We run courses in drone programming and build our own training fleet in-house. We need a small multirotor teaching drone that carries our course electronics and survives beginners.

1. Volume is 30 a year. Aim for €500 each in material and bought parts, without controller kit and battery, which we stock. There is no money for moulds.
2. Our own print and electronics workshop makes it. Printer beds are 180 mm square, and one technician assembles with hand tools and a soldering iron.
3. It carries our controller kit: 66 x 131 mm, with two 2 x 20 pin headers underneath, 58.42 mm apart. Our inertial, barometer and card-logger modules plug in above it. The radio receiver is 14 x 20 x 5.3 mm.
4. It flies on our 22.2 V, 2,200 mAh packs: 53 x 104 x 31 mm, 320 g, XT60 plug.
5. Ready to fly it weighs under 1 kg, and it takes 0.1 kg of further boards.
6. Ready to fly, blades in any position and antenna up, it fits a case 440 x 390 mm and 280 mm high inside.
7. Thrust is at least twice the loaded weight, and hover lasts at least 12 minutes.
8. For fault exercises it must stay level and hold its heading with any one rotor stopped.
9. It flies on an overhead tether that can snatch with 25 N. Instructors also steady it from above with up to 15 N sideways.
10. A bad landing puts 17 N on one foot.
11. The instructor's radio switch stops all rotors, whatever the student's program is doing.
12. A broken arm or leg is changed with hand tools and without soldering.
13. It flies in dry halls, and is stored without its battery in vans that reach 60 °C.

## Design

**Six rotors on three arms**

The fault exercise settles the layout first. A four-rotor craft with one rotor stopped can't hold both level and heading, so I need more rotors. Six 129 mm propellers in a flat ring, with 10 mm between blades, sweep about 407 x 370 mm. That fits the case, but it takes six arms and six separate motor mounts. With alternating senses of rotation, the rotor opposite a stopped one must also idle, which leaves it no thrust to give up.

Three arms with an upper and a lower rotor each do better. Every pair turns in opposite senses. If one rotor stops, its partner carries a third of the loaded weight: 0.95 kg x 9.81 / 3 = 3.1 N, against the 6.4 N it can give at 25,000 rpm, or 5 N at the 22,000 rpm that the arms allow. The other two arms share their thrust three to one between their two rotors to cancel the spare torque. The price is efficiency, because the lower rotor works in the upper one's wake. I allow 85 %.

At 25,000 rpm all six would give 6 x 6.4 x 0.85 = 33 N, or 3.5 times the loaded weight. The motors are 2004-size outrunners of 1,700 rpm/V, which give 0.0056 N m per ampere. Hover asks 0.015 N m at 13,000 rpm, against 0.045 continuous and 0.08 peak. 25,000 rpm would ask 0.053 and be for bursts only; the 22,000 rpm that I allow asks 0.053 x 0.88² = 0.041. There is no gearing; each propeller sits on its motor's bell, which runs on two small ball bearings.

The motor axes stand 145 mm out along the arms. The blades sweep 392 x 349 mm and pass at least 28 mm outside the controller's edges.

**One strut for arm and leg**

A one-piece frame would span 263 mm between the front motors, and the bed is 180 mm. The arms must be separate, which repair wants anyway. Carbon tube would be stiffer, but it has to be bought, and round tube needs a clamp in the hub too. The cost aim points to one printed strut, used three times as arm and three times as leg, so that one spare serves both.

It is PETG, because PLA softens near the van's 60 °C and PETG only near 80 °C. The section is 9 mm wide and 9.5 mm deep, with 1.5 mm side walls and a honeycomb between them. The cells take out about a third of the material and give each motor plug a wall to be tied to. It prints solid with the cells upright, so bending runs along the beads.

I size the arm for 12 N from a rotor pair. The weakest section is the first whole cell outside the hub, up to 73.5 mm from the motor axis. There only the two walls remain: 3 x 9.5² / 6 = 45 mm³, so 12 x 73.5 / 45 = 20 MPa. I take yield of the print as 36 MPa. That is enough for a climb but thin for full thrust held on a tether. A broken arm throws running blades, so I set the speed controllers to stop at 22,000 rpm, not 25,000: 20 x 0.88² = 15 MPa, under half of yield, with 5 N a rotor and 33 x 0.88² = 26 N in all. That leaves out the notches at the cells' corners and fatigue, so the arm's life isn't shown: it has to be worked out, and proved by repeated runs at full thrust, before release.

Legs can't hang from the arm tips, because the lower rotors sweep there. They slope inward at 47° from feet 130 mm out, into sockets under the hub. The socket clears the lower blade tips by about 15 mm. With 17 N on a foot, the leg sees 17 x cos 47° x 99 = 1,150 N mm near the socket. In this direction the section has 90 mm³, so the stress is 13 MPa. Yield comes near 47 N. One screw holds the leg, and I want it to break before the socket does.

**A hub that comes apart by the arm**

Two 4 mm plates sandwich the arms. Six M3 screws pass through top plate, arm and lower plate into inserts in the leg sockets, so one set of screws clamps plates, arms and sockets. The arms stop 20 mm short of the point where their line crosses the keel line, which leaves the middle free for the speed controllers' screws. Ribs on the lower plate guide each arm's flared end to a stop.

At each arm tip, two identical mount halves clamp the strut, each with one motor. Three through-bolts hold them. One wall of each half is printed a layer short, so that the jaws grip the arm before they meet.

Six single speed controllers on the arms would be cooled by the rotor wash, but need six pairs of supply leads. I use two four-channel boards under the hub and leave two channels idle. The battery holder encloses them and carries the pack below. The pack slides under its strap until the craft balances.

**Tether, hand and antenna**

The tether eye and the instructor's grip are one printed hoop over the boards. A screw holds each end down. A hook, 0.25 mm below a boss on the top plate, takes over if the screw's insert pulls up. Taken as a simple beam, the 6.2 x 8 mm bar sees 25 x 98.8 / 4 = 617 N mm, about 13 MPa. The 15 N push gives about 10 MPa in the uprights. That hand works close to open blades, so the rotors need guards; their shape and fixing, their mass and their cost in thrust and hover time have to be worked out.

The receiver sits on a mast on the rear arm, with its antenna up a bore. The rear upper blades pass the mast at 10 mm. A spigot in one of the arm's cells keeps it from sliding toward them.

**A stop the student can't program away**

A stop inside the controller fails if the student's program hangs. I put a carrier board under the controller. A small monitor on it is to read the receiver itself and gate all six throttle lines. The carrier is also to make 5 V from the pack, with a diode that keeps USB power off the motors' rail. So far the model has only the board and its sockets. Once the rotors stand, the pack's XT60 plug is pulled and cuts the motors' rail.

Each motor has three 20 AWG wires to a plug pair on the arm; that plug is what makes a motor change solder-free, if spare motors are stored with theirs soldered on. From there the wires run under the hub. The rear lower motor's wires are cut close to length so that they can't reach the blades.

**Making and servicing it**

At 30 a year without moulds, the frame is filament-printed, the three small boards are etched, and foam and rubber pads are cut from sheet. No screw cuts its thread in a printed part: they run in brass inserts, lock nuts or other metal threads.

Assembly starts with the inserts and stack screws in the lower plate. Arms, top plate with hoop, and leg sockets follow. The speed controllers are soldered on the bench and hung underneath. Then come motors and mounts, mast, battery holder, legs, carrier and controller. Propellers go on after the motors are tested, and the battery last.

A leg changes with one screw, provided that spare struts are stored with their insert already melted in. For an arm, the controller is unplugged, the motor plugs are freed and parted, and two screws come out, the inner one through a notch or hole in the carrier. The leg and its socket come loose too, and the motor mount moves to the new arm. The rear arm also needs the mast's screw undone.

**Against the list**

- Volume, workshop and bed: met, with the two pads sent out for cutting if the workshop has no laser; the longest print is the 129 mm strut.
- Cost: not costed, so the €500 isn't shown; material and bought parts have to be priced before release. The shared strut, printed PETG and the absence of moulds serve it.
- Controller, modules, receiver and pack: met, with socket rows 58.42 mm apart for the 66 x 131 mm kit, places for all three modules above it, the 14 x 20 x 5.3 mm receiver on the mast and the 53 x 104 x 31 mm pack under its strap.
- Mass: 850 g estimated without guards, to be weighed. The 0.1 kg of further boards is in the thrust figures; their place and fixing have to be worked out, and the balance with them is to be tested.
- Case: met without guards, 392 x 349 x 252 mm with the antenna, which leaves them 20 mm a side.
- Thrust: 3.5 x 0.88² = 2.7 times loaded weight by calculation without guards, or 2.7 x 0.95 / 1.05 = 2.4 with 0.1 kg of them, and less if they cost thrust; to be tested.
- Hover: 0.015 N m at 13,000 rpm is 20 W a rotor, so six draw about 7 A at 80 % efficiency; 0.8 x 2.2 Ah / 7 A gives 15 minutes without guards. With 0.1 kg of them, where the 1 kg limit leaves up to 0.15, it is 15 x (0.95 / 1.05)^1.5 = 13 minutes, and shorter if they disturb the flow; to be tested.
- One rotor stopped: a steady balance exists; control is to be tested in flight.
- Tether, hand and landing loads: the hoop's bar and the leg, loaded from below, have margin by calculation, but from the side the leg has hardly any; the whole path, with the hoop's tabs and inserts, is to be proof-loaded. The hand's safety near the blades is missed.
- Radio stop: missed so far. The monitor and its gate are planned on the carrier, but their circuit is still to be laid out, and the monitor's program to be written; both are to be tested.
- Repair: met, with spare struts that already hold their insert.
- 60 °C storage: PETG stays about 20 °C below softening; whether the screws keep their tension in it, and the bought electronics, are to be tested.

There are weak spots, and they stay open. The slim arm bends under full thrust and brings the rear blades nearer the mast; how much of the 10 mm is left has to be worked out and measured, and the arm stiffened if it is too little. From the side a leg yields at about 36 x 45 / 91 = 18 N, too close to 17 N on an assumed yield. Whether a landing can load the foot that way is to be asked of the buyer; if so, the strut needs thicker walls. Sliding the pack rearward brings its leads nearer the rear lower blades, so that gap has to be checked after balancing. A cut lead can burn, and the pack could slide about 15 mm, as far as the rear leg, and use up the 15 mm between leads and blades. A lug under the rear leg socket therefore stops it after 5 mm, which leaves at least 10; the front sockets are the same print and carry the lug idle. Those 5 mm offset 0.1 kg of further boards only up to 0.32 x 5 / 0.1 = 16 mm ahead of the balance point. The front wall's inserts lie about 37 mm ahead, so boards of that mass need a place further back or a counterweight. The motors' rail has no fuse, because a blown one would drop the craft. A short does that too and can start a fire, so the rail needs a fuse that holds at the speed controllers' 60 A limit. That need is missed: the fuse's type, its place among the leads and its fixing have to be worked out.

**Open points**

The model that follows doesn't have these yet, and all three hold up its release:

- radio stop's circuit and program, with the carrier's 5 V supply
- rotor guards
- fuse

design.py (build123d, millimetres) builds the pieces and their assembly, and ends with product, the parts list, where each made piece names the folder of its shop programs. Its other words: bodies: what moves as one, the first standing still; joins: how the copies of a body hold; joints: a tree, each at 0 in the pose drawn; flexible: thin and springy; cables: drawn only; order: each copy with the way it comes from, and how far; show: about six seconds of the product at work; in_place: wound, tied or threaded where it sits; yearly: how many are made in a year; spec: the ratings, loads, sizes and flows of such a product; aside: pushed off its place meanwhile; drives: what moves each axis; tools: tool points with their payload; balances: it walks, flies, swims or balances. Part 1 of 3:

FILE: design.py
"""A printed Y6 teaching drone with three coaxial rotor pairs."""
import functools
import math

from build123d import *


UP = (Align.CENTER, Align.CENTER, Align.MIN)
DOWN = (Align.CENTER, Align.CENTER, Align.MAX)
SIDES = (1, -1)

# Screws and inserts
M3, M2 = 3.0, 2.0
M3_CLEAR, M2_CLEAR = 3.4, 2.3
WASHER = 0.5
WIDE_WASHER = 0.8
MOTOR_WASHER, MOTOR_WASHER_D = 0.3, 4.5  # ISO 7092 M2
INSERT_D, INSERT_LENGTH = 4.0, 4.0
LEAD_IN, LAYER = 0.4, 0.25
SLIP = 0.15  # each side of a strut in its pocket

# Arms. Radii run along an arm from the point where its line crosses the keel line.
SWEEP = 25
FRONT_ROOT_Y, REAR_ROOT_Y = -13.0, 1.0
INNER_BOLT_R, OUTER_BOLT_R, MOUNT_BOLT_R, MOTOR_R = 25.0, 60.0, 127.5, 145.0

# Strut: the same print is arm and leg
STRUT_WIDTH, STRUT_DEPTH, STRUT_END = 9.0, 9.5, 124.0  # its end in mount or socket
CELL_PITCH, CELL_APOTHEM, CELL_WALL, CELL_CORNER, STRUT_WALL = 13.5, 3.2, 1.0, 0.6, 1.5
CELL_HALF = STRUT_WIDTH / 2 - STRUT_WALL
FOOT_RADIUS, FOOT_FLANK, FOOT_FLARE = 4.6, 7.0, 12
HEEL = (-FOOT_RADIUS * math.sin(math.radians(FOOT_FLARE)), FOOT_RADIUS * math.cos(math.radians(FOOT_FLARE)))
BARB = (HEEL[0] + FOOT_FLANK * math.cos(math.radians(FOOT_FLARE)), HEEL[1] + FOOT_FLANK * math.sin(math.radians(FOOT_FLARE)))
LEG_BOLT = 113.5

# Hub
PLATE = 4.0
ARM_BOTTOM = 106.0
ARM_TOP = ARM_BOTTOM + STRUT_DEPTH
ARM_MID = ARM_BOTTOM + STRUT_DEPTH / 2
HUB_BOTTOM, DECK = ARM_BOTTOM - PLATE, ARM_TOP + PLATE
HUB_FRONT, HUB_WAIST, HUB_SHOULDER_Y, HUB_NECK_Y = -38.0, 37.0, 6.0, 45.0
TOP_TIP_R, TOP_TIP_HALF = 65.0, 6.0
LOWER_TIP_R, LOWER_TIP_HALF = 64.0, 8.0
RIB_FROM, RIB_TO, RIB_WIDTH, RIB_HEIGHT = 26.0, 52.0, 1.6, 2.5
WALL_HALF, WALL_THICK, WALL_INSERT_X, WALL_BOSS = 31.0, 2.5, 22.0, 5.5
FRONT_TAB = (13.0, 2.0)
SLOT_Y, SLOT_SIZE = -29.5, (16.0, 8.0)  # way for the signal leads
DRIVER_HOLE = 6.5  # over each stack screw, to hold it while its nut is turned

# Legs
LEG_SLOPE, FOOT_R = 47, 130.0
SOCKET_MOUTH, SOCKET_WALL, SOCKET_LIP, SOCKET_GUSSET = 102.0, 1.6, 2.5, 11.0
FLANGE_FROM, FLANGE = 21.0, 6.0
PACK_STOP_FROM, PACK_STOP_BOTTOM = 6.0, 65.0  # how far up the socket its face starts, 5 behind the pack, and its lower edge

# Motor mount
MOUNT_HALF, MOUNT_TAIL, MOUNT_TAPER = 9.75, 22.5, 9.5
BOSS_X, BOSS_Y, BOSS_RADIUS = 15.5, 7.25, 3.6
JAW_FROM = 13.0
MOTOR_CIRCLE, MOTOR_GRIP = 12.0, 2.5  # four M2 on a 12 mm circle
PEG_X, PEG_Y, PEG_D, PEG_HEIGHT = 9.7, 5.2, 3.0, 2.5

# Motor, 2004 outrunner; heights from its seat
BELL_D, BELL_SKIRT, BELL_HUB, BELL_TOP, BELL_WALL = 24.5, 4.8, 9.7, 13.0, 0.7
BASE_THICK, TUBE_D, TUBE_TOP = 2.6, 8.5, 9.2
STATOR_D, STATOR_Z, STATOR_STACK, TEETH, POLES = 20.0, 5.4, 4.0, 12, 14
TOOTH = 1.6
SHAFT_D, BEARING_D, BEARING_WIDTH, RACE_D = 3.0, 7.0, 3.0, 4.3  # two shielded 683 ball bearings
BEARING_Z = (1.2, TUBE_TOP - BEARING_WIDTH)
LEAD_ANGLE, SLEEVE_END, SLEEVE_Z = 205, 21.0, 1.4

# Propeller, 5.1 inch; T-mount: 1.5 pilot and two M2 at 5 mm
PROP_HUB_D, PROP_HUB, PROP_GRIP, PROP_PILOT, PROP_SCREWS = 13.5, 6.0, 5.0, 1.5, 5.0
PROP_SCREW_ANGLE = 70
# radius, leading edge across and up, trailing edge across and up, thickness
BLADE = [(4.5, 3.8, 1.2, -4.0, -1.2, 2.2), (8, 4.3, 1.9, -4.6, -1.3, 1.9), (12, 4.8, 2.7, -5.5, -1.4, 1.6), (18, 5.4, 3.6, -6.8, -1.5, 1.4),
         (24, 5.8, 3.9, -6.5, -1.1, 1.2), (32, 6.0, 3.7, -5.1, 0.0, 1.1), (42, 5.6, 3.2, -3.6, 0.8, 0.9), (52, 4.4, 2.3, -2.6, 0.9, 0.8),
         (59, 3.0, 1.6, -2.3, 0.6, 0.6), (62.5, 1.8, 1.3, -2.3, 0.5, 0.5), (64.5, -0.4, 0.8, -2.3, 0.4, 0.3)]
# arm, level (1 upper, -1 lower), sense from above (1 anticlockwise), blade angle from the arm
ROTORS = [("left", 1, -1, 66), ("left", -1, 1, 61), ("right", 1, -1, 14), ("right", -1, 1, 23), ("rear", 1, 1, 48), ("rear", -1, -1, 57)]

# Hoop
HOOP_Y, HOOP_THICK, HOOP_BAR, HOOP_HALF, HOOP_TOP, HOOP_CORNER = -1.0, 8.0, 6.2, 52.5, 215.5, 22.0
HOOP_KNEE, HOOP_HEEL, HOOK_BOTTOM, HOOK_LIP, HOOP_TAB = 132.0, 41.0, 106.5, 7.0, 2.0
HOOP_SCREW_X, HOOP_BOSS_Z, HOOP_BOSS_X = 33.0, 109.0, 28.5
LUG_X, LUG_LENGTH, LUG_THICK = 28.0, 6.0, 4.0
EYE_Z, EYE_D, EYE_RADIUS, EYE_FLANK = 215.0, 6.0, 7.0, 48

# Mast and receiver
MAST_LEAN, MAST_LENGTH, MAST_TAPER_FROM = 4.5, 115.0, 44.0
MAST_WIDTH, MAST_DEPTH, MAST_TIP, MAST_BORE = 8.5, 6.5, 4.4, 2.0
MAST_R, MAST_CELL_R, MAST_BOLT_R = TOP_TIP_R + 0.5, OUTER_BOLT_R + CELL_PITCH, 71.8  # its front face, the cell it stands in and its screw
MAST_FOOT, MAST_CHEEK, MAST_SADDLE, MAST_SPIGOT, MAST_LEDGE = 11.5, 1.6, 4.0, 2.5, 2.5
RECEIVER, RECEIVER_PLUG, RECEIVER_Z, RECEIVER_TIE_Z = (14.0, 5.3, 20.0), (7.0, 3.2, 3.0), 33.0, 36.0
RECEIVER_TOP = RECEIVER_Z + RECEIVER[2]
RECEIVER_X = (MAST_WIDTH - RECEIVER[0]) / 2  # flush with the mast's right side, which leaves room for the controller's USB plug

# Battery and holder
BATTERY, BATTERY_Y, BATTERY_BOTTOM, BATTERY_CELLS = (53.0, 104.0, 31.0), -3.5, 40.5, 6
PAD, PAD_Y, PAD_CORNER = (48.0, 50.0, 1.0), -4.0, 3.0
BATTERY_EDGE = 1.5
BATTERY_TOP = BATTERY_BOTTOM + BATTERY[2]
HOLDER_BOTTOM = BATTERY_TOP + PAD[2]
HOLDER_FRONT, HOLDER_REAR = -38.5, 35.0
HOLDER_HALF, HOLDER_NECK, HOLDER_BASE, HOLDER_FLOOR, HOLDER_WALL = 27.0, 20.5, 11.0, 3.0, 2.0
HOLDER_HOLE_X, HOLDER_HOLE_Z, HOLDER_CORNER, HOLDER_BLEND = 22.5, 5.0, 5.0, 6.0
HOLDER_SCREWS = [(s * x, y) for x, y in ((12.5, -33.0), (14.0, 30.0)) for s in SIDES]
HOLDER_POST, HOLDER_BORE, HOLDER_HEAD = 4.0, 6.0, 3.5
STRAP_Y, STRAP_WIDTH, STRAP_THICK = -10.0, 20.0, 1.5
BUCKLE_X, BUCKLE_Z, BUCKLE_SIZE, BUCKLE_WIRE = -29.5, 48.0, (23.0, 10.0), 2.0

# Speed controllers, M3 on 20 x 20
BOARD = 1.6
ESC_Y, ESC_SIZE, ESC_HOLES, ESC_GAP = -3.0, (30.0, 32.0), 20.0, 6.0
ESC_Z = [HUB_BOTTOM - k * (ESC_GAP + BOARD) for k in (1, 2)]
ESC_PAD_X, ESC_PAD_Y, ESC_PAD_PITCH = 14.0, 3.9, 2.6
ESC_TAB_X, ESC_TAB = 4.0, (5.0, 6.0)
ESC_PAD, POWER_Y = 0.3, ESC_Y + ESC_SIZE[1] / 2 + 2
CAPACITOR_D, CAPACITOR_LENGTH, CAPACITOR_DROP, CAPACITOR_BED = 10.0, 16.0, 6.2, (7.0, 9.5, 4.0)
CAPACITOR_Y = ESC_SIZE[1] / 2 + ESC_TAB[1] - 0.4

# Plugs: MR30 on the arms, XT60 at the battery, JST GH for signals
MR30_THICK, MR30_TALL, MR30_HALF, MR30_PITCH, SHEATH_LENGTH, SHEATH_WALL = 5.0, 11.5, 5.25, 3.4, 6.5, 0.25
PLUG_Y = STRUT_WIDTH / 2 + MR30_THICK / 2 + SHEATH_WALL
PLUG_END = MR30_HALF + SHEATH_LENGTH
FORE_PLUG_R, FORE_TIE_R, AFT_PLUG_R, REAR_PLUG_R, AFT_TIE_R = 90.5, 93.75, 88.5, 90.0, 87.0
TIE_WIDTH, TIE_THICK, TIE_HEAD = 2.5, 1.0, (4.4, 4.4, 3.4)
XT60, XT60_PITCH, XT60_AT, XT60_HEADING = (8.0, 15.5, 16.0), 7.2, (-36.5, 31.5, 94.0), 70
XT60_CHAMFER, XT60_GRIP, XT60_GRIP_X = 2.5, (5.5, 0.7, 9.0), -11.5  # the recess in each broad face of the socket
CRADLE, CRADLE_TOP, CRADLE_CHEEK = (10.0, 15.0), 3.0, 4.0
BALANCE_AT = (15.0, 59.0, 52.0)
GH_PITCH, GH_DEPTH, GH_HEIGHT, GH_PLUG_OUT = 1.25, 4.0, 4.2, 2.0
PLUG_GRIP = 0.02  # a plug or pin is this much wider than its socket

# Boards; headers on 2.54 with 0.64 square pins
PITCH, PIN, PIN_HOLE, PIN_LENGTH, HEADER, SOCKET, LOW_SOCKET = 2.54, 0.64, 1.0, 6.0, 2.5, 8.5, 7.1
SPACER = 12.0
SPACERS = [(s * x, y) for x, y in ((18.0, -14.0), (14.0, 24.0)) for s in SIDES]
CARRIER_SIZE, CARRIER_Y, CARRIER_CORNER = (72.0, 72.0), 10.0, 1.0
CARRIER_Z = DECK + SPACER
ROW_X, ROW_Y = 11.5 * PITCH, 7.8
CARRIER_SOCKETS = [(-ROW_X, ROW_Y + k * 7 * PITCH) for k in SIDES]
KEYED_SOCKETS = [(ROW_X, ROW_Y + k * 7.5 * PITCH) for k in SIDES]  # a blanked row beyond each end of the header
ACCESS = 7.0  # for key and screw, over each inner arm screw
ESC_SOCKET_X = 7.0
CONTROLLER_SIZE, CONTROLLER_Y = (66.0, 131.0), -12.0
CONTROLLER_Z = CARRIER_Z + BOARD + SOCKET + HEADER
SHIELD_Z = CONTROLLER_Z + BOARD + SOCKET + HEADER
MIKROBUS, MIKROBUS_ROWS = (-1.3, -61.5), 9 * PITCH
LOGGER_SITE, BAROMETER_SITE, SITE_ROWS = (-24.5, -64.0), (19.5, -64.0), 4 * PITCH
SITE_STRIPS = [(SITE_ROWS / 2, 0, 9), (-SITE_ROWS / 2, PITCH / 2, 8)]  # Shield2Go: x, y and pins of its two rows
SENSOR_ADAPTER, SENSOR_ADAPTER_Y = (25.4, 28.5), -1.75
IMU_AT, IMU_ROWS, IMU_SIZE = (-3.0, -0.5), 3 * PITCH, (10.2, 20.3)
LOGGER_ADAPTER, LOGGER_ADAPTER_Y, LOGGER_ROW_Y, LOGGER_FIELD = (20.3, 30.5), PITCH / 2, 5 * PITCH, (7, 9)
LOGGER_SIZE, CARD_SLOT = (15.2, 19.0), 1.9
FOAM, FOAM_Y, FOAM_CORNER = (16.0, 12.5, 8.0), 4.5, 1.5  # the card slot presses 0.3 into it
BAROMETER_SIZE, BAROMETER_Y = (14.0, 38.5), -7.5

# The controller's parts: x, y, width, length, height
QUAD_CHIPS = [(2.7, -9.8, 24, 24, 1.6), (0.3, 20, 10, 10, 1.6)]
DUAL_CHIPS = [(-13.7, 24.8, 6.5, 4.4, 1.2), (14, 32, 6.5, 6, 2.3), (14.5, 42, 6.5, 6, 2.3), (7.6, 39, 3.6, 4.3, 2.2), (20.5, 50, 3.6, 4.3, 2.2), (15, 21, 4, 5, 1.6),
              (-14.5, 38.3, 3, 1.6, 1.1), (-10, 38.3, 3, 1.6, 1.1), (-12, 33, 3, 1.4, 1.1), (-0.5, -31, 7, 5, 1.8), (-19, -24.5, 3, 3, 1.2), (-13, -1.5, 1.6, 3, 1.1)]
CERAMICS = [(-1.3, 32.5, 1.8, 3.2, 1.6), (4, 35, 1.8, 3.2, 1.6), (-15, -23, 2.5, 3.2, 2)]
SMALL_PARTS = [(-6, 48, 2, 4), (-16, 43, 2, 1), (-7.5, 26, 1, 3), (8.3, 16, 1, 2), (0, 11.5, 3, 1), (2, 7, 4, 2), (18, 6, 2, 2), (19.5, -10, 2, 3), (-16, -1, 1, 3),
               (-14, -10, 2, 2), (-12, 19, 2, 1), (6, 46, 2, 1), (20, 26, 1, 2), (-28, 44, 2, 2), (11, -25, 2, 1)]  # x, y, columns, rows of 0603 parts
ARDUINO_SOCKETS = [(-24.1, -2, 10), (-24.1, 22.5, 8), (24.1, 25, 6)]
JUMPERS = [(-27.9, 37.5, 3), (24.1, 12.5, 3)]
PROBE_PINS, TEST_PIN = (ROW_X + PITCH / 2, ROW_Y + 3 * PITCH), (30.5, -19.7)
CONTROLLER_HOLES = [(-24.1, -17.5), (-8, 34.5), (20, 33.5), (24.1, -17.5)]
JACK, USB, NETWORK = (29, 47.5, 9, 13.5, 11), (11.5, 52, 7.5, 5.5, 2.7), (21.5, -37.8, 21, 15.8, 13.4)
UNDER_CAN = (-6, -74, 16, 9, 2)
BUTTON, TRIMMER, DEBUG, CRYSTAL, CHOKE = (-20, 48.5), (2.7, 49.5), (-11, 49), (7.3, 29), (-23.5, -27)

ARMS = {"left": Pos(0, FRONT_ROOT_Y) * Rot(0, 0, 180 + SWEEP), "right": Pos(0, FRONT_ROOT_Y) * Rot(0, 0, -SWEEP), "rear": Pos(0, REAR_ROOT_Y) * Rot(0, 0, 90)}
FLIP = Rot(180, 0, 0)
ARM_BOLTS = [arm * Pos(r, 0) for arm in ARMS.values() for r in (INNER_BOLT_R, OUTER_BOLT_R)]
INNER_BOLTS = [(bolt.position.X, bolt.position.Y) for bolt in ARM_BOLTS[::2]]
ESC_SCREWS = [(i * ESC_HOLES / 2, ESC_Y + j * ESC_HOLES / 2) for i in SIDES for j in SIDES]
MAIN_PLUG = Pos(*XT60_AT) * Rot(0, 0, XT60_HEADING) * Pos(XT60[2], 0)
MOUNT_BOLTS = [(MOUNT_BOLT_R - MOTOR_R, 0), (BOSS_X, BOSS_Y), (BOSS_X, -BOSS_Y)]


def sin(degrees):
    return math.sin(math.radians(degrees))


def cos(degrees):
    return math.cos(math.radians(degrees))


def tan(degrees):
    return math.tan(math.radians(degrees))


def spot(place, *point):
    """Where a point of a placed piece lies."""
    return (place * Pos(*point)).position


def along_leg(length, across=0.0):
    """Radius and height of a point on a leg, from the hole in its foot."""
    return (FOOT_R - length * cos(LEG_SLOPE) + across * sin(LEG_SLOPE), FOOT_RADIUS + length * sin(LEG_SLOPE) + across * cos(LEG_SLOPE))


def outline(corners):
    """A polygon through (x, y) or (x, y, corner radius), anticlockwise."""
    with BuildSketch() as sketch:
        Polygon(*[c[:2] for c in corners], align=None)
        for x, y, *radius in corners:
            if radius:
                fillet(sketch.vertices().sort_by_distance((x, y, 0))[0], radius[0])
    return sketch.sketch


def both_sides(half):
    """The corners of a right half, followed by their mirror images."""
    return half + [(-x, *rest) for x, *rest in reversed(half) if x]


def turned(corners):
    """A half section of (radius, height) corners, ready to revolve about z."""
    return Plane.XZ * outline(corners)


def lead_in(width):
    """The section that chamfers both lips of a slot whose mouth faces down."""
    return outline(both_sides([(width / 2 + LEAD_IN, 0), (width / 2, LEAD_IN)]))


def bridge_steps(ceiling):
    """A slot from wall to wall, then a square: two layers that let an M3 hole in this ceiling print without support."""
    with BuildPart() as steps:
        with BuildSketch():
            add(ceiling)
            Rectangle(ceiling.bounding_box().size.X, M3_CLEAR, mode=Mode.INTERSECT)
        extrude(amount=LAYER)
        Box(M3_CLEAR, M3_CLEAR, 2 * LAYER, align=UP)
    return steps.part


def pin_grid(columns, rows):
    return GridLocations(PITCH, PITCH, columns, rows, align=(Align.CENTER, Align.CENTER))


def two_rows(apart, count):
    return GridLocations(apart, PITCH, 2, count)


def hub_outline(tip_r, tip_half, waist_radius):
    """The three-pointed plan of a hub plate."""
    def flank(r, side):
        return tuple(spot(ARMS["right"], r, side * tip_half))[:2]
    front_r = (FRONT_ROOT_Y - HUB_FRONT - tip_half * cos(SWEEP)) / sin(SWEEP)
    waist_r = (HUB_WAIST - tip_half * sin(SWEEP)) / cos(SWEEP)
    return outline(both_sides([(*flank(front_r, -1), 55), (*flank(tip_r, -1), 3), (*flank(tip_r, 1), 3), (*flank(waist_r, 1), waist_radius),
                               (HUB_WAIST, HUB_SHOULDER_Y, 4), (tip_half, HUB_NECK_Y, 40), (tip_half, REAR_ROOT_Y + tip_r, 3)]))


# ---- Printed frame

def make_top_plate():
    with BuildPart() as plate:
        extrude(hub_outline(TOP_TIP_R, TOP_TIP_HALF, 31), PLATE)
        chamfer(plate.edges().group_by(Axis.Z)[-1], 0.5)
        # bosses that the hoop's ends hook round
        with Locations(*[(s * (HUB_WAIST + HOOP_BOSS_X) / 2, HOOP_Y) for s in SIDES]):
            Box(HUB_WAIST - HOOP_BOSS_X, HOOP_THICK + 1, ARM_TOP - HOOP_BOSS_Z, align=DOWN)
        with Locations(*[(s * HOOP_SCREW_X, HOOP_Y, PLATE) for s in SIDES]):
            CounterSinkHole(INSERT_D / 2, INSERT_D / 2 + 0.3, 2 * INSERT_LENGTH, 90)
        with Locations(*[Pos(0, 0, PLATE) * bolt for bolt in ARM_BOLTS], *[(x, y, PLATE) for x, y in SPACERS]):
            CounterSinkHole(M3_CLEAR / 2, M3_CLEAR / 2 + 0.3, counter_sink_angle=90)
        with BuildSketch():
            with Locations((0, SLOT_Y)):
                RectangleRounded(*SLOT_SIZE, 3)
            with Locations(*ESC_SCREWS):
                Circle(DRIVER_HOLE / 2)
        extrude(amount=PLATE, mode=Mode.SUBTRACT)
    return plate.part


def make_lower_plate():
    rib_y, lug_y = BARB[1] + SLIP, HOOP_THICK / 2 + SLIP
    with BuildPart() as plate:
        extrude(hub_outline(LOWER_TIP_R, LOWER_TIP_HALF, 25), PLATE)
        chamfer(plate.edges().group_by(Axis.Z)[0], LEAD_IN)
        with Locations((0, HUB_FRONT + LEAD_IN)):
            Box(FRONT_TAB[0], FRONT_TAB[1] + LEAD_IN, PLATE, align=(Align.CENTER, Align.MAX, Align.MIN))
        # ribs guide each arm's barbed end in to a stop: with the controller unplugged, an arm is changed by its own two screws
        rib = [(rib_y, 0), (rib_y + RIB_WIDTH, 0), (rib_y + RIB_WIDTH, RIB_HEIGHT), (rib_y + 0.6, RIB_HEIGHT), (rib_y, RIB_HEIGHT - 0.6)]
        for arm in ARMS.values():
            for turn in (Pos(RIB_FROM, 0, PLATE), Pos(RIB_TO, 0, PLATE) * Rot(0, 0, 180)):
                extrude(arm * turn * (Plane.YZ * outline(rib)), RIB_TO - RIB_FROM)
            with Locations(arm * Pos(INNER_BOLT_R - FOOT_RADIUS - SLIP, 0, PLATE)):
                Box(RIB_WIDTH, STRUT_WIDTH / 2, RIB_HEIGHT, align=(Align.MAX, Align.CENTER, Align.MIN))
        # two lugs flank each of the hoop's hooks and take its fore-and-aft load; unscrewed, the hooks spring out sideways between them
        for turn in (0, 180):
            for x in (LUG_X, -LUG_X - LUG_LENGTH):
                lug = [(lug_y, 0), (lug_y + LUG_THICK, 0), (lug_y + LUG_THICK, RIB_HEIGHT), (lug_y + LEAD_IN, RIB_HEIGHT), (lug_y, RIB_HEIGHT - LEAD_IN)]
                extrude(Pos(0, HOOP_Y, PLATE) * Rot(0, 0, turn) * (Plane.YZ.offset(x) * outline(lug)), LUG_LENGTH)
        # front wall with two inserts for accessories
        with BuildSketch(Plane.XY.offset(PLATE)):
            with Locations((0, HUB_FRONT)):
                RectangleRounded(2 * WALL_HALF, WALL_THICK, 1, align=(Align.CENTER, Align.MIN))
                with GridLocations(2 * WALL_INSERT_X, 0, 2, 1):
                    Rectangle(2 * INSERT_D, WALL_BOSS, align=(Align.CENTER, Align.MIN))
        extrude(amount=STRUT_DEPTH)
        with BuildSketch(Plane.XZ.offset(-HUB_FRONT)):
            with Locations(*[(s * WALL_INSERT_X, PLATE + STRUT_DEPTH / 2) for s in SIDES]):
                Circle(INSERT_D / 2)
        extrude(amount=-WALL_BOSS, mode=Mode.SUBTRACT)
        with Locations(*[Pos(0, 0, PLATE) * bolt for bolt in ARM_BOLTS]):
            CounterSinkHole(M3_CLEAR / 2, M3_CLEAR / 2 + 0.3, PLATE, 90)
        with Locations(*[Pos(x, y) * FLIP for x, y in HOLDER_SCREWS + ESC_SCREWS]):
            CounterSinkHole(INSERT_D / 2, INSERT_D / 2 + 0.3, PLATE, 90)
        with BuildSketch():
            with Locations((0, SLOT_Y)):
                RectangleRounded(*SLOT_SIZE, 3)
        extrude(amount=PLATE, mode=Mode.SUBTRACT)
    return plate.part


def make_strut():
    half = STRUT_WIDTH / 2
    second, third = OUTER_BOLT_R - INNER_BOLT_R, MOUNT_BOLT_R - INNER_BOLT_R
    with BuildPart() as strut:
        with BuildSketch(Plane.XY.offset(-STRUT_DEPTH / 2)):
            with BuildLine():
                edge = [HEEL, BARB, (BARB[0], half), (STRUT_END - 1, half), (STRUT_END, half - 1)]
                Polyline(*[(x, -y) for x, y in edge], *reversed(edge))
                ThreePointArc(HEEL, (-FOOT_RADIUS, 0), (HEEL[0], -HEEL[1]))
            make_face()
        extrude(amount=STRUT_DEPTH)
        # honeycomb: whole cells on the centre line, half cells between them
        with BuildSketch() as cells:
            with Locations(*[(second + k * CELL_PITCH, 0) for k in (-2, -1, 1, 2, 3, 4)]):
                RegularPolygon(CELL_APOTHEM, 6, major_radius=False)
            with Locations(*[(second + (k + 0.5) * CELL_PITCH, s * (CELL_APOTHEM + CELL_WALL / 2)) for k in range(-2, 5) for s in SIDES]):
                RegularPolygon(CELL_APOTHEM, 6, major_radius=False)
            Rectangle(2 * STRUT_END, 2 * CELL_HALF, mode=Mode.INTERSECT)
            fillet(cells.vertices(), CELL_CORNER)
            with Locations((0, 0), (second, 0), (third, 0)):
                Circle(M3_CLEAR / 2)
            with Locations((LEG_BOLT, 0)):
                Circle(INSERT_D / 2)  # a leg takes an insert here
        extrude(cells.sketch, STRUT_DEPTH, both=True, mode=Mode.SUBTRACT)
    return strut.part


def make_leg_socket():
    under, over = (STRUT_WIDTH / 2 + SLIP + wall for wall in (SOCKET_WALL, SOCKET_LIP))

    def reaching(z, across):
        return along_leg((z - FOOT_RADIUS - across * cos(LEG_SLOPE)) / sin(LEG_SLOPE), across)

    def profile(corners):
        return Plane.XZ * outline([(r, z - HUB_BOTTOM, *rest) for r, z, *rest in corners])
    flange_z, tip_r = HUB_BOTTOM - FLANGE, LOWER_TIP_R
    side = profile([(*along_leg(SOCKET_MOUTH, -under), 1), (*along_leg(SOCKET_MOUTH, over), 1), (*reaching(flange_z, over), 2), (tip_r, flange_z),
                    (tip_r, HUB_BOTTOM), (FLANGE_FROM, HUB_BOTTOM), (FLANGE_FROM, flange_z), (*reaching(flange_z, -under), 8)])
    gusset = profile([along_leg(SOCKET_MOUTH + 1, over - 1), along_leg(SOCKET_MOUTH + 1, over), (tip_r, flange_z), reaching(flange_z, over - 1)])
    stop_face, stop_back = (along_leg(SOCKET_MOUTH + length, 1 - under) for length in (PACK_STOP_FROM, 1))
    stop = profile([(stop_face[0], PACK_STOP_BOTTOM), (stop_back[0], PACK_STOP_BOTTOM), stop_back, stop_face])
    mouth_r, mouth_z = along_leg(SOCKET_MOUTH)
    # the leg screw draws the leg flat against the cheek under its head
    pocket = (STRUT_DEPTH + 2 * SLIP, STRUT_WIDTH + 2 * SLIP)
    mouth = Plane((mouth_r, -SLIP, mouth_z - HUB_BOTTOM), x_dir=(0, 1, 0), z_dir=(cos(LEG_SLOPE), 0, -sin(LEG_SLOPE)))
    bolt_r, bolt_z = along_leg(LEG_BOLT)
    with BuildPart() as socket:
        extrude(side, LOWER_TIP_HALF, both=True)
        chamfer(socket.edges().filter_by(Axis.Z).group_by(Axis.X)[0], 3.5)
        chamfer(socket.edges().filter_by(Axis.Z).group_by(Axis.X)[-1], 1.5)
        # a gusset takes a landing from the mouth's upper lip into the flange
        extrude(gusset, SOCKET_GUSSET / 2, both=True)
        # on the rear socket this lug ends the pack's slide while its leads are still 10 from the blades
        extrude(stop, SOCKET_GUSSET / 2, both=True)
        with Locations(mouth):
            Box(*pocket, STRUT_END - SOCKET_MOUTH, align=DOWN, mode=Mode.SUBTRACT)
        with BuildSketch(mouth):
            Rectangle(*[size + 2 * LEAD_IN for size in pocket])
        with BuildSketch(mouth.offset(-LEAD_IN)):
            Rectangle(*pocket)
        loft(mode=Mode.SUBTRACT)
        with Locations(Pos(bolt_r, 0, bolt_z - HUB_BOTTOM) * Rot(90, 0, 0)):
            Cylinder(M3_CLEAR / 2, 2 * LOWER_TIP_HALF, mode=Mode.SUBTRACT)
        with Locations((INNER_BOLT_R, 0, 0), (OUTER_BOLT_R, 0, 0)):
            CounterSinkHole(INSERT_D / 2, INSERT_D / 2 + 0.3, 2 * INSERT_LENGTH, 90)  # insert seats
    return socket.part


def make_mount_half():
    shoulder = (BOSS_X - BOSS_RADIUS * sin(MOUNT_TAPER), BOSS_Y + BOSS_RADIUS * cos(MOUNT_TAPER))
    tail = (-MOUNT_TAIL, shoulder[1] - (shoulder[0] + MOUNT_TAIL) * tan(MOUNT_TAPER))
    throat = (BOSS_X + BOSS_RADIUS * cos(70), BOSS_Y - BOSS_RADIUS * sin(70))
    pocket_end = INNER_BOLT_R + STRUT_END - MOTOR_R + 2 * SLIP
    with BuildPart() as half:
        with BuildSketch() as plan:
            with BuildLine():
                Polyline(shoulder, tail, (tail[0], -tail[1]), (shoulder[0], -shoulder[1]))
                bosses = [ThreePointArc((shoulder[0], s * shoulder[1]), (BOSS_X + BOSS_RADIUS, s * BOSS_Y), (throat[0], s * throat[1])) for s in SIDES]
                TangentArc(throat, (throat[0], -throat[1]), tangent=bosses[0] % 1)
            make_face()
            fillet(plan.vertices().group_by(Axis.X)[0], 3)
        extrude(amount=MOUNT_HALF)
        chamfer(half.edges().group_by(Axis.Z)[-1], 0.3)
        # pocket for the arm's tip, open to the sides at the tail
        with BuildSketch():
            with Locations((pocket_end, 0)):
                Rectangle(MOUNT_TAIL, STRUT_WIDTH + 2 * SLIP, align=(Align.MAX, Align.CENTER))
            with Locations((-JAW_FROM, 0)):
                Rectangle(MOUNT_TAIL, 2 * STRUT_WIDTH, align=(Align.MAX, Align.CENTER))
        extrude(amount=STRUT_DEPTH / 2, mode=Mode.SUBTRACT)
        extrude(Plane.YZ.offset(pocket_end) * lead_in(STRUT_WIDTH + 2 * SLIP), MOUNT_TAIL, dir=(-1, 0, 0), mode=Mode.SUBTRACT)
        # one wall stands a layer short, so that the jaws close on the arm before they meet
        with Locations((PEG_X - PEG_D, 0)):
            Box(2 * MOUNT_TAIL, MOUNT_TAIL, LAYER, align=(Align.MAX, Align.MIN, Align.MIN), mode=Mode.SUBTRACT)
        with Locations(*[(x, y, MOUNT_HALF) for x, y in MOUNT_BOLTS]):
            Hole(M3_CLEAR / 2)
        with Locations(FLIP):
            with PolarLocations(MOTOR_CIRCLE / 2, 4, 45):
                CounterBoreHole(M2_CLEAR / 2, MOTOR_WASHER_D / 2 + SLIP, MOUNT_HALF - MOTOR_GRIP)
        with Locations((0, 0, MOUNT_HALF)):
            Hole(2.5)  # clears the shaft's end
        # a peg and its hole locate two halves on each other
        with Locations((PEG_X, -PEG_Y, 0)):
            Cylinder(PEG_D / 2 + 0.15, PEG_HEIGHT + 0.5, align=UP, mode=Mode.SUBTRACT)
        with Locations((PEG_X, PEG_Y, 0)):
            Cylinder(PEG_D / 2, PEG_HEIGHT, align=DOWN)
        chamfer(half.edges().group_by(Axis.Z)[0], 0.5)
    return half.part


def socket_cradle():
    """The battery socket is tied against this cheek, whose key fills the socket's recess and takes the push and pull of the plug"""
    face, back, low, floor = -XT60[0] / 2, -XT60[0] / 2 - CRADLE[1], -XT60[1] / 2, HOLDER_BOTTOM - XT60_AT[2]
    cheek = outline([(back, floor), (face - (low - floor), floor), (face, low), (face, CRADLE_TOP), (back, CRADLE_TOP)])
    key_low, key_out = -XT60_GRIP[2] / 2, face + XT60_GRIP[1] - 0.1
    key = outline([(face, key_low), (key_out, key_low + key_out - face), (key_out, CRADLE_TOP), (face, CRADLE_TOP)])
    with BuildPart() as cradle:
        extrude(Plane.YZ.offset(XT60_GRIP_X) * cheek, CRADLE[0] / 2, both=True)
        extrude(Plane.YZ.offset(XT60_GRIP_X) * key, XT60_GRIP[0] / 2 - SLIP, both=True)
    return cradle.part


def make_battery_holder():
    height, length, middle = HUB_BOTTOM - HOLDER_BOTTOM, HOLDER_REAR - HOLDER_FRONT, (HOLDER_REAR + HOLDER_FRONT) / 2
    window_from, window_to = STRAP_Y - STRAP_WIDTH / 2 - 1, HOLDER_SCREWS[-1][1] - HOLDER_POST
    steps = bridge_steps(Circle(HOLDER_BORE / 2))
    cradle = Pos(0, 0, -HOLDER_BOTTOM) * MAIN_PLUG * socket_cradle()
    with BuildPart() as holder:
        # a round-cornered neck flares into the base, and both are cut flush at the ends
        with Locations((0, middle)):
            Box(2 * HOLDER_HALF, length + 4 * HOLDER_BLEND, HOLDER_BASE, align=UP)
        with BuildSketch():
            with Locations((0, middle)):
                RectangleRounded(2 * HOLDER_NECK, length + 1, HOLDER_CORNER)
        extrude(amount=height)
        fillet(holder.faces().filter_by(Plane.XY).sort_by(Axis.Z)[1].inner_wires()[0].edges(), HOLDER_BLEND)
        with Locations((0, middle)):
            Box(2 * HOLDER_HALF, length, height, align=UP, mode=Mode.INTERSECT)
        add(cradle)
        # room for the speed controllers, between four screw posts
        with BuildSketch(Plane.XY.offset(HOLDER_FLOOR)):
            with Locations((0, middle)):
                Rectangle(2 * (HOLDER_NECK - HOLDER_WALL), length - 2 * HOLDER_WALL)
            with Locations(*[(x + math.copysign(HOLDER_POST, x), y + math.copysign(HOLDER_POST, y)) for x, y in HOLDER_SCREWS]):
                RectangleRounded(4 * HOLDER_POST, 4 * HOLDER_POST, 3, mode=Mode.SUBTRACT)
        extrude(amount=height, mode=Mode.SUBTRACT)
        # side windows for leads and cooling air, and the strap's way over the floor
        with Locations((0, window_from, HOLDER_BASE)):
            Box(2 * HOLDER_HALF, window_to - window_from, height, align=(Align.CENTER, Align.MIN, Align.MIN), mode=Mode.SUBTRACT)
        with BuildSketch(Plane.XZ.offset(-STRAP_Y)):
            Rectangle(2 * HOLDER_HALF, HOLDER_BASE, align=(Align.CENTER, Align.MIN))
            with Locations((0, HOLDER_FLOOR)):
                RectangleRounded(BATTERY[0], 4 * HOLDER_FLOOR, BATTERY_EDGE, align=(Align.CENTER, Align.MAX), mode=Mode.SUBTRACT)
        extrude(amount=STRAP_WIDTH / 2 + 1, both=True, mode=Mode.SUBTRACT)
        # a trough keeps the floor clear of the capacitor
        with Locations((0, POWER_Y + ESC_TAB[1] / 2 + 1, HOLDER_FLOOR - 1)):
            Box(CAPACITOR_D - 2, CAPACITOR_LENGTH + 3, 1, align=(Align.CENTER, Align.MAX, Align.MIN), mode=Mode.SUBTRACT)
        # reliefs for the leg sockets' flanges
        with Locations(*[(s * (HOLDER_NECK + 0.5), -26, height - FLANGE - 0.5) for s in SIDES]):
            Box(8, 12, height, align=UP, mode=Mode.SUBTRACT)
        with Locations((0, HOLDER_REAR, height - 2 * FLANGE)):
            Box(2 * LOWER_TIP_HALF + 1, 8, height, align=UP, mode=Mode.SUBTRACT)
        # the way of the battery socket's tie
        with Locations(Pos(0, 0, -HOLDER_BOTTOM) * MAIN_PLUG * Pos(XT60_GRIP_X, -XT60[0] / 2 - CRADLE_CHEEK)):
            Box(TIE_WIDTH + 0.5, TIE_THICK + 0.6, 2 * height, align=(Align.CENTER, Align.MAX, Align.CENTER), mode=Mode.SUBTRACT)
        with Locations(*[Pos(x, y) * FLIP for x, y in HOLDER_SCREWS]):
            CounterBoreHole(M3_CLEAR / 2, HOLDER_BORE / 2, HOLDER_HEAD)
        with Locations(*[(x, y, HOLDER_HEAD) for x, y in HOLDER_SCREWS]):
            add(steps, mode=Mode.SUBTRACT)
        # spare insert holes in both ends
        with Locations(*[Pos(s * HOLDER_HOLE_X, y, HOLDER_HOLE_Z) * Rot(turn, 0, 0) for s in SIDES for y, turn in ((HOLDER_FRONT, 90), (HOLDER_REAR, -90))]):
            Cylinder(INSERT_D / 2, 2 * INSERT_LENGTH, align=DOWN, mode=Mode.SUBTRACT)
    return holder.part


def make_hoop():
    grip, inside, lip_top = HUB_WAIST + 0.2, HOOP_HALF - HOOP_BAR, HOOP_BOSS_Z - LAYER
    apex = EYE_Z + EYE_RADIUS / cos(EYE_FLANK)
    half = [(inside, HOOP_TOP - HOOP_BAR, HOOP_CORNER - HOOP_BAR), (inside, HOOP_KNEE - 1, 10), (HOOP_HEEL - 2, DECK + HOOP_TAB, 3),
            (HOOP_BOSS_X, DECK + HOOP_TAB), (HOOP_BOSS_X, DECK), (grip, DECK), (grip, lip_top), (grip - HOOK_LIP, lip_top),
            (grip - HOOK_LIP, HOOK_BOTTOM), (HOOP_HEEL, HOOK_BOTTOM, 5), (HOOP_HALF, HOOP_KNEE, 20), (HOOP_HALF, HOOP_TOP, HOOP_CORNER),
            ((apex - HOOP_TOP) / tan(EYE_FLANK), HOOP_TOP, 10), (0, apex, EYE_RADIUS)]
    with BuildPart() as hoop:
        extrude(Plane.XZ * outline([(x, z - DECK, *rest) for x, z, *rest in both_sides(half)]), HOOP_THICK / 2, both=True)
        with Locations(Pos(0, 0, EYE_Z - DECK) * Rot(90, 0, 0)):
            Cylinder(EYE_D / 2, HOOP_THICK, mode=Mode.SUBTRACT)
        ends = hoop.faces().filter_by(Plane.XZ)
        chamfer([edge for face in ends for edge in face.edges()], 0.6)
        with Locations(*[(s * HOOP_SCREW_X, 0, HOOP_TAB) for s in SIDES]):
            Cylinder(M3_CLEAR / 2, HOOP_TAB, align=DOWN, mode=Mode.SUBTRACT)
    return hoop.part


def make_mast():
    """Its foot stands against the top plate's tip and its spigot against the back of a cell, which keeps it 10 from the rear blades."""
    level = Rot(-MAST_LEAN, 0, 0)
    bore_y, bolt_y = MAST_TIP / 2, MAST_BOLT_R - MAST_R
    foot_width = STRUT_WIDTH + 2 * (SLIP + MAST_CHEEK)
    with BuildPart() as spigot:
        with BuildSketch(Plane.XY.offset(-MAST_SPIGOT)) as cell:
            with Locations((0, MAST_CELL_R - MAST_R)):
                RegularPolygon(CELL_APOTHEM - SLIP, 6, major_radius=False, rotation=90)
                Rectangle(2 * (CELL_HALF - SLIP), CELL_PITCH, mode=Mode.INTERSECT)
            fillet(cell.vertices(), CELL_CORNER)
        extrude(amount=MAST_SPIGOT)
        chamfer(spigot.edges().group_by(Axis.Z)[0], LEAD_IN)
        # its front slopes away from the insert, so that it prints without support
        with Locations(Pos(0, bolt_y + INSERT_D / 2 + 0.1) * Rot(45, 0, 0)):
            Box(2 * STRUT_WIDTH, 2 * CELL_PITCH, 2 * CELL_PITCH, align=(Align.CENTER, Align.MAX, Align.CENTER), mode=Mode.SUBTRACT)
    with BuildPart() as mast:
        # foot, shank and taper share one flat front
        for z, width, depth in ((-2 * MAST_SADDLE, foot_width, MAST_FOOT), (8, foot_width, MAST_FOOT), (16, MAST_WIDTH, MAST_DEPTH),
                                (MAST_TAPER_FROM, MAST_WIDTH, MAST_DEPTH), (MAST_LENGTH, MAST_TIP, MAST_TIP)):
            with BuildSketch(Plane.XY.offset(z)) as section:
                Rectangle(width, depth, align=(Align.CENTER, Align.MIN))
                chamfer(section.vertices(), 0.5)
        loft(ruled=True)
        # a ledge backs the receiver's left side
        with Locations((0, 0, RECEIVER_TIE_Z)):
            Box(RECEIVER[0] / 2 - RECEIVER_X, MAST_LEDGE, 2 * (RECEIVER_TIE_Z - RECEIVER_Z), align=(Align.MAX, Align.MIN, Align.CENTER))
        # saddle over the rear arm, with the spigot and an insert for the screw that comes up through the same cell
        with Locations(level):
            Box(STRUT_WIDTH + 2 * SLIP, 3 * MAST_FOOT, 3 * MAST_SADDLE, align=DOWN, mode=Mode.SUBTRACT)
            with Locations((0, 0, -MAST_SADDLE)):
                Box(2 * foot_width, 3 * MAST_FOOT, 3 * MAST_SADDLE, align=DOWN, mode=Mode.SUBTRACT)
            with Locations((0, bolt_y)):
                Cylinder(INSERT_D / 2, 2 * INSERT_LENGTH - 1, align=UP, mode=Mode.SUBTRACT)
            add(spigot.part)
        extrude(level * Pos(0, 0, -MAST_SADDLE) * (Plane.XZ * lead_in(STRUT_WIDTH + 2 * SLIP)), 2 * MAST_FOOT, both=True, mode=Mode.SUBTRACT)
        # antenna bore, and its mouth behind the receiver's top
        with Locations((0, bore_y, RECEIVER_TOP)):
            Cylinder(MAST_BORE / 2, MAST_LENGTH, align=UP, mode=Mode.SUBTRACT)
        with Locations((0, bore_y + MAST_BORE / 2 + 0.2, RECEIVER_TOP + 2)):
            Box(MAST_BORE + 0.4, MAST_DEPTH, 10, align=(Align.CENTER, Align.MAX, Align.MAX), mode=Mode.SUBTRACT)
    return mast.part


# ---- Etched boards and cut pads

def carrier_outline():
    """Open over the three inner arm screws: two notches in the front edge and a hole"""
    with BuildSketch() as plan:
        with Locations((0, CARRIER_Y)):
            RectangleRounded(*CARRIER_SIZE, CARRIER_CORNER)
        with Locations(*INNER_BOLTS):
            Circle(ACCESS / 2, mode=Mode.SUBTRACT)
        with Locations(*INNER_BOLTS[:2]):
            Rectangle(ACCESS, ACCESS, align=(Align.CENTER, Align.MAX), mode=Mode.SUBTRACT)
    return plan.sketch


def make_carrier():
    with BuildPart() as board:
        with BuildSketch():
            add(carrier_outline())
            with Locations(*SPACERS):
                Circle(1.6, mode=Mode.SUBTRACT)
            for places, rows in ((CARRIER_SOCKETS, 6), (KEYED_SOCKETS, 7)):
                with Locations(*places):
                    with pin_grid(2, rows):
                        Circle(PIN_HOLE / 2, mode=Mode.SUBTRACT)
        extrude(amount=BOARD)
    return board.part


def adapter_outline(size, y):
    with BuildSketch() as plan:
        with Locations((0, y)):
            Rectangle(*size)
    return plan.sketch


def make_sensor_adapter():
    with BuildPart() as board:
        with BuildSketch():
            add(adapter_outline(SENSOR_ADAPTER, SENSOR_ADAPTER_Y))
            with two_rows(MIKROBUS_ROWS, 8):  # mikroBUS
                Circle(PIN_HOLE / 2, mode=Mode.SUBTRACT)
            with Locations(IMU_AT):
                with two_rows(IMU_ROWS, 8):
                    Circle(PIN_HOLE / 2, mode=Mode.SUBTRACT)
        extrude(amount=BOARD)
    return board.part


def make_logger_adapter():
    with BuildPart() as board:
        with BuildSketch():
            add(adapter_outline(LOGGER_ADAPTER, LOGGER_ADAPTER_Y))
            with pin_grid(*LOGGER_FIELD):  # prototyping field; two of its columns take the Shield2Go pins
                Circle(PIN_HOLE / 2, mode=Mode.SUBTRACT)
            with Locations((0, LOGGER_ROW_Y)):
                with pin_grid(6, 1):
                    Circle(PIN_HOLE / 2, mode=Mode.SUBTRACT)
        extrude(amount=BOARD)
    return board.part


def make_foam_block():
    with BuildPart() as block:
        with BuildSketch():
            RectangleRounded(*FOAM[:2], FOAM_CORNER)
        extrude(amount=FOAM[2])
    return block.part


def make_grip_pad():
    with BuildPart() as pad:
        with BuildSketch():
            RectangleRounded(*PAD[:2], PAD_CORNER)
        extrude(amount=PAD[2])
    return pad.part


# ---- Motor (bought)

def make_motor_base():
    with BuildPart() as base:
        with BuildSketch():
            Circle(5.2)
            for angle in (45, -45):
                SlotCenterToCenter(MOTOR_CIRCLE, 4.4, rotation=angle)
            with PolarLocations(MOTOR_CIRCLE / 2, 4, 45):
                Circle(M2 / 2, mode=Mode.SUBTRACT)
        extrude(amount=BASE_THICK)
        Cylinder(TUBE_D / 2 + 0.4, STATOR_Z, align=UP)
        Cylinder(TUBE_D / 2, TUBE_TOP, align=UP)
        # two bearing seats with a step between them
        Cylinder(BEARING_D / 2 - 0.4, TUBE_TOP, align=UP, mode=Mode.SUBTRACT)
        Cylinder(BEARING_D / 2, BEARING_Z[0] + BEARING_WIDTH, align=UP, mode=Mode.SUBTRACT)
        with Locations((0, 0, BEARING_Z[1])):
            Cylinder(BEARING_D / 2, BEARING_WIDTH, align=UP, mode=Mode.SUBTRACT)
    return base.part


def make_motor_stator():
    with BuildPart() as stator:
        with BuildSketch(Plane.XY.offset(STATOR_Z)):
            Circle(STATOR_D / 2)
            Circle(STATOR_D / 2 - 0.6, mode=Mode.SUBTRACT)
            with PolarLocations(STATOR_D / 2, TEETH, 180 / TEETH):
                Rectangle(2, 1.2, mode=Mode.SUBTRACT)
            with PolarLocations(7.4, TEETH):
                Rectangle(4.6, TOOTH)
            Circle(5.5)
            Circle(TUBE_D / 2, mode=Mode.SUBTRACT)
        extrude(amount=STATOR_STACK)
    return stator.part


def make_motor_winding():
    with BuildPart() as coil:
        for r in (5.7, 9.1):
            with BuildSketch(Plane.YZ.offset(r)):
                RectangleRounded(2 * r * tan(13.5), STATOR_STACK + 2.4, 1.1)
        loft()
        Box(STATOR_D, TOOTH, STATOR_STACK, mode=Mode.SUBTRACT)
    with BuildPart() as winding:
        with Locations((0, 0, STATOR_Z + STATOR_STACK / 2)):
            with PolarLocations(0, TEETH):
                add(coil.part)
    return winding.part


def make_motor_sleeve():
    """The three leads in their shrink sleeve, where they leave the base."""
    with BuildPart() as sleeve:
        with BuildSketch(Plane.YZ.offset(4.8)):
            with Locations((0, SLEEVE_Z)):
                SlotOverall(5.6, 2.4)
        extrude(amount=SLEEVE_END - 4.8)
        with Locations(Rot(0, 0, -LEAD_ANGLE)):
            add(make_motor_base(), mode=Mode.SUBTRACT)
        with Locations(Rot(0, 0, 225 - LEAD_ANGLE) * Pos(MOTOR_CIRCLE / 2, 0)):
            Cylinder(2.2, 2 * BASE_THICK, align=UP, mode=Mode.SUBTRACT)
    return sleeve.part


def make_motor_bell():
    rim = BELL_D / 2
    with BuildPart() as bell:
        revolve(turned([(rim - BELL_WALL, BELL_SKIRT), (rim, BELL_SKIRT), (rim, BELL_TOP - 2), (rim - 0.9, BELL_TOP - 1), (5, BELL_TOP), (1, BELL_TOP), (1, BELL_HUB),
                        (SHAFT_D / 2, BELL_HUB), (SHAFT_D / 2, TUBE_TOP), (RACE_D / 2, TUBE_TOP), (RACE_D / 2, BELL_HUB), (4.4, BELL_HUB), (5, BELL_TOP - 1.5), (rim - BELL_WALL, BELL_TOP - 2.1)]))
        with BuildSketch(Plane.XY.offset(BELL_TOP - 3)) as vents:
            Circle(rim - 1.2)
            Circle(5.4, mode=Mode.SUBTRACT)
            with PolarLocations(8, 6, 15):
                Rectangle(8, 1.4, mode=Mode.SUBTRACT)
            fillet(vents.vertices(), 1)
        extrude(amount=3, mode=Mode.SUBTRACT)
        with Locations((0, 0, BELL_HUB)):
            with PolarLocations(PROP_SCREWS / 2, 2):
                Cylinder(M2 / 2, BELL_TOP, align=UP, mode=Mode.SUBTRACT)
    return bell.part


def make_motor_magnets():
    with BuildPart() as magnets:
        with BuildSketch(Plane.XY.offset(STATOR_Z - 0.3)):
            Circle(BELL_D / 2 - BELL_WALL)
            Circle(STATOR_D / 2 + 0.2, mode=Mode.SUBTRACT)
            with PolarLocations(STATOR_D / 2 + 1, POLES):
                Rectangle(3, 0.8, mode=Mode.SUBTRACT)
        extrude(amount=STATOR_STACK + 0.6)
    return magnets.part

def make_motor_shaft():
    """Shaft with its retaining ring and the propeller's pilot."""
    r, ring = SHAFT_D / 2, BEARING_Z[0]
    with BuildPart() as shaft:
        revolve(turned([(0, 0.2), (r, 0.2), (r, ring - 0.5), (RACE_D / 2, ring - 0.5), (RACE_D / 2, ring), (r, ring), (r, BELL_HUB), (1, BELL_HUB), (1, BELL_TOP),
                        (PROP_PILOT / 2, BELL_TOP), (PROP_PILOT / 2, BELL_TOP + 2.7), (PROP_PILOT / 2 - 0.3, BELL_TOP + 3), (0, BELL_TOP + 3)]))
    return shaft.part


def make_ring(bore, outside, height):
    """A washer, a spacer or a bearing's ring."""
    with BuildPart() as ring:
        Cylinder(outside / 2, height, align=UP)
        Cylinder(bore / 2, height, align=UP, mode=Mode.SUBTRACT)
    return ring.part


# ---- Propeller (bought)

def aerofoil(r, lead_y, lead_z, trail_y, trail_z, thick):
    """A cambered section of a blade, square to the blade at radius r."""
    lead, chord = Vector(lead_y, lead_z), Vector(trail_y - lead_y, trail_z - lead_z)
    normal = Vector(chord.Y, -chord.X).normalized()
    stations = [(0.04, 0.55), (0.3, 1.0), (0.65, 0.7), (1.0, 0.12)]
    back, face = ([lead + chord * at + normal * (0.2 * chord.length * at * (1 - at) + side * thick * full / 2) for at, full in stations] for side in SIDES)
    with BuildSketch(Plane.YZ.offset(r)) as section:
        with BuildLine():
            Spline(lead, *back, tangents=(normal, back[-1] - back[-2]))
            Line(back[-1], face[-1])
            Spline(*reversed(face), lead, tangents=(face[-2] - face[-1], normal))
        make_face()
    return section.sketch


@functools.cache
def make_anticlockwise_propeller():
    with BuildPart() as blade:
        loft([aerofoil(*row) for row in BLADE])
    with BuildPart() as propeller:
        Cylinder(PROP_HUB_D / 2, PROP_HUB)
        fillet(propeller.edges().filter_by(GeomType.CIRCLE), 0.4)
        with PolarLocations(0, 3):
            add(blade.part)
        Cylinder(PROP_PILOT / 2, PROP_HUB, mode=Mode.SUBTRACT)
        # the screws sit in either face, so that it serves above or below its motor
        with PolarLocations(PROP_SCREWS / 2, 2, PROP_SCREW_ANGLE):
            Cylinder(M2 / 2 + 0.05, PROP_HUB, mode=Mode.SUBTRACT)
            with Locations((0, 0, PROP_GRIP - PROP_HUB / 2), Pos(0, 0, PROP_HUB / 2 - PROP_GRIP) * FLIP):
                Cylinder(2, PROP_HUB, align=UP, mode=Mode.SUBTRACT)
    return propeller.part


def make_clockwise_propeller():
    with BuildPart() as propeller:
        add(mirror(make_anticlockwise_propeller(), Plane.XZ, mode=Mode.PRIVATE))
    return propeller.part


# ---- Power (bought)

def make_battery():
    width, length, height = BATTERY
    cell = width / BATTERY_CELLS
    with BuildPart() as pack:
        Box(width, length, height, align=UP)
        fillet(pack.edges(), BATTERY_EDGE)
        # the wrap sinks in between the cells' rounded edges, and stands open at each end
        with BuildSketch(Plane.XZ):
            with Locations((0, 0), (0, height)):
                Rectangle(width - cell, 3)
            with Locations((0, 2.4), (0, height - 2.4)):
                with GridLocations(cell, 0, BATTERY_CELLS, 1):
                    Ellipse(0.6 * cell, 2.45, mode=Mode.SUBTRACT)
            Rectangle(width, height, align=(Align.CENTER, Align.MIN), mode=Mode.INTERSECT)
        extrude(amount=length / 2 - BATTERY_EDGE - 0.2, both=True, mode=Mode.SUBTRACT)
        with BuildSketch(Plane.XZ.offset(length / 2), Plane.XZ.offset(-length / 2)):
            with Locations((0, height / 2)):
                RectangleRounded(37, 20, 8)
        extrude(amount=0.3, both=True, mode=Mode.SUBTRACT)
    return pack.part


def buckle_loop():
    with BuildLine(Plane.YZ) as loop:
        FilletPolyline(*[(i * BUCKLE_SIZE[0] / 2, j * BUCKLE_SIZE[1] / 2) for i, j in ((-1, -1), (1, -1), (1, 1), (-1, 1))], radius=1.4, close=True)
    return loop.wire()


def make_strap_buckle():
    path = buckle_loop()
    with BuildPart() as buckle:
        with BuildSketch(Plane(path @ 0, z_dir=path % 0)):
            Circle(BUCKLE_WIRE / 2)
        sweep(path=path)
    return buckle.part


def make_battery_strap():
    width, height = BATTERY[0], HOLDER_BOTTOM + HOLDER_FLOOR - BATTERY_BOTTOM
    bars = [(BUCKLE_X, BUCKLE_Z - BATTERY_BOTTOM + s * BUCKLE_SIZE[1] / 2) for s in SIDES]
    with BuildPart() as strap:
        with BuildSketch(Plane.XZ):
            with Locations((0, height / 2)):
                RectangleRounded(width + 2 * STRAP_THICK, height + 2 * STRAP_THICK, BATTERY_EDGE + STRAP_THICK)
            # both ends fold round the buckle and lie back on the strap
            with Locations(*bars):
                Circle(BUCKLE_WIRE / 2 + STRAP_THICK)
            with Locations((BUCKLE_X, bars[0][1])):
                Rectangle(2 * STRAP_THICK, 16, align=(Align.MIN, Align.MIN))
            with Locations((BUCKLE_X + 0.5, bars[1][1])):
                SlotOverall(9, 5, rotation=90)
            with Locations(*bars):
                Circle(BUCKLE_WIRE / 2, mode=Mode.SUBTRACT)
            with Locations((0, height / 2)):
                RectangleRounded(width, height, BATTERY_EDGE, mode=Mode.SUBTRACT)
        extrude(amount=STRAP_WIDTH / 2, both=True)
    return strap.part


def esc_pads():
    """Three pads for each of the four channels, along both sides."""
    return [(s * ESC_PAD_X, end * ESC_PAD_Y + k * ESC_PAD_PITCH) for s in SIDES for end in SIDES for k in (-1, 0, 1)]


def make_speed_controller():
    with BuildPart() as esc:
        with BuildSketch():
            RectangleRounded(*ESC_SIZE, 2)
            with Locations(*[(s * ESC_TAB_X, ESC_SIZE[1] / 2) for s in SIDES]):
                Rectangle(*ESC_TAB, align=(Align.CENTER, Align.MIN))
            with GridLocations(ESC_HOLES, ESC_HOLES, 2, 2):
                Circle(1.6, mode=Mode.SUBTRACT)
        extrude(amount=BOARD)
        with Locations((0, 0, BOARD)):
            with GridLocations(3.9, 3.9, 6, 3):  # transistors
                Box(3.3, 3.3, 0.9, align=UP)
            with Locations((0, 9.8)):
                with GridLocations(3.9, 3.9, 3, 2):
                    Box(3.3, 3.3, 0.9, align=UP)
        with GridLocations(7, 7, 2, 2):  # a processor for each channel
            Box(5, 5, 0.9, align=DOWN)
        with GridLocations(2.2, 22, 5, 2):  # ceramic capacitors
            Box(1.6, 3.2, 0.9, align=DOWN)
    return esc.part


def make_speed_controller_pads():
    with BuildPart() as pads:
        with Locations(*[(x, y, BOARD) for x, y in esc_pads()]):
            Box(1.8, 2, ESC_PAD, align=UP)
        with Locations(*[(s * ESC_TAB_X, (ESC_SIZE[1] + ESC_TAB[1]) / 2, z) for s in SIDES for z in (BOARD, -ESC_PAD)]):
            Box(ESC_TAB[0] - 0.6, ESC_TAB[1] - 0.6, ESC_PAD, align=UP)
    return pads.part


def make_capacitor():
    """It lies under the lower board, its legs bent up to the battery tabs."""
    with BuildPart() as capacitor:
        with Locations(Rot(90, 0, 0) * Pos(0, 0, 1.5)):
            Cylinder(CAPACITOR_D / 2, CAPACITOR_LENGTH, align=UP)
        fillet(capacitor.edges().filter_by(GeomType.CIRCLE), 0.6)
        with GridLocations(5, 0, 2, 1):
            Box(0.6, 2, 0.6, align=(Align.CENTER, Align.MAX, Align.MIN))
            Box(0.6, 0.6, CAPACITOR_DROP - ESC_PAD, align=(Align.CENTER, Align.MAX, Align.MIN))
    return capacitor.part


def make_capacitor_bed():
    """A bead of epoxy that stakes the can to the lower board, so that its legs carry no vibration"""
    esc, capacitor = make_speed_controller(), Pos(0, CAPACITOR_Y, -CAPACITOR_DROP) * make_capacitor()
    with BuildPart() as bed:
        with Locations((0, ESC_SIZE[1] / 2)):
            Box(*CAPACITOR_BED, align=(Align.CENTER, Align.MAX, Align.MAX))
        add([esc, capacitor], mode=Mode.SUBTRACT)
    return bed.part


def make_socket_tie():
    """Round the battery socket and through the holder's cradle."""
    half, tall, slot = XT60[0] / 2, XT60[1] / 2, -XT60[0] / 2 - CRADLE_CHEEK
    inside = outline([(slot, -tall - CRADLE_CHEEK), (half - XT60_CHAMFER, -tall), (half, XT60_CHAMFER - tall), (half, tall), (-half, tall), (slot, CRADLE_TOP)])
    with BuildSketch(Plane.YZ) as band:
        add(inside)
        offset(amount=TIE_THICK)
        with Locations((slot - TIE_THICK / 2, CRADLE_TOP + 0.5)):
            Rectangle(TIE_HEAD[1], TIE_HEAD[2], align=(Align.CENTER, Align.MIN))
        add(inside, mode=Mode.SUBTRACT)
    with BuildPart() as tie:
        extrude(band.sketch, TIE_WIDTH / 2, both=True)
    return tie.part


def make_battery_plug(grip=PLUG_GRIP):
    """XT60 on the battery's leads; its nose enters the socket."""
    thick, tall, length = XT60
    with BuildPart() as plug:
        with BuildSketch(Plane.YZ) as body:
            Rectangle(thick, tall)
            chamfer(body.vertices().group_by(Axis.Y)[0], XT60_CHAMFER)
        extrude(amount=length / 2)
        with BuildSketch(Plane.YZ) as nose:
            Rectangle(thick - 1.6 + grip, tall - 1.6)
            chamfer(nose.vertices().group_by(Axis.Y)[0], 2)
        extrude(amount=-length / 2)
        with Locations(*[(x, s * thick / 2, 1) for x in (2, 4, 6) for s in SIDES]):
            Box(0.8, 0.8, 9, mode=Mode.SUBTRACT)
    return plug.part


def make_battery_socket():
    thick, tall, length = XT60
    with BuildPart() as socket:
        with BuildSketch(Plane.YZ) as body:
            Rectangle(thick, tall)
            chamfer(body.vertices().group_by(Axis.Y)[0], XT60_CHAMFER)
        extrude(amount=-length)
        add(make_battery_plug(0), mode=Mode.SUBTRACT)
        with Locations(*[Pos(-length, 0, s * XT60_PITCH / 2) * Rot(0, 90, 0) for s in SIDES]):
            Cylinder(3.2, 1, align=UP, mode=Mode.SUBTRACT)
        with Locations(*[(XT60_GRIP_X, s * (thick - XT60_GRIP[1]) / 2) for s in SIDES]):
            Box(*XT60_GRIP, mode=Mode.SUBTRACT)
    return socket.part
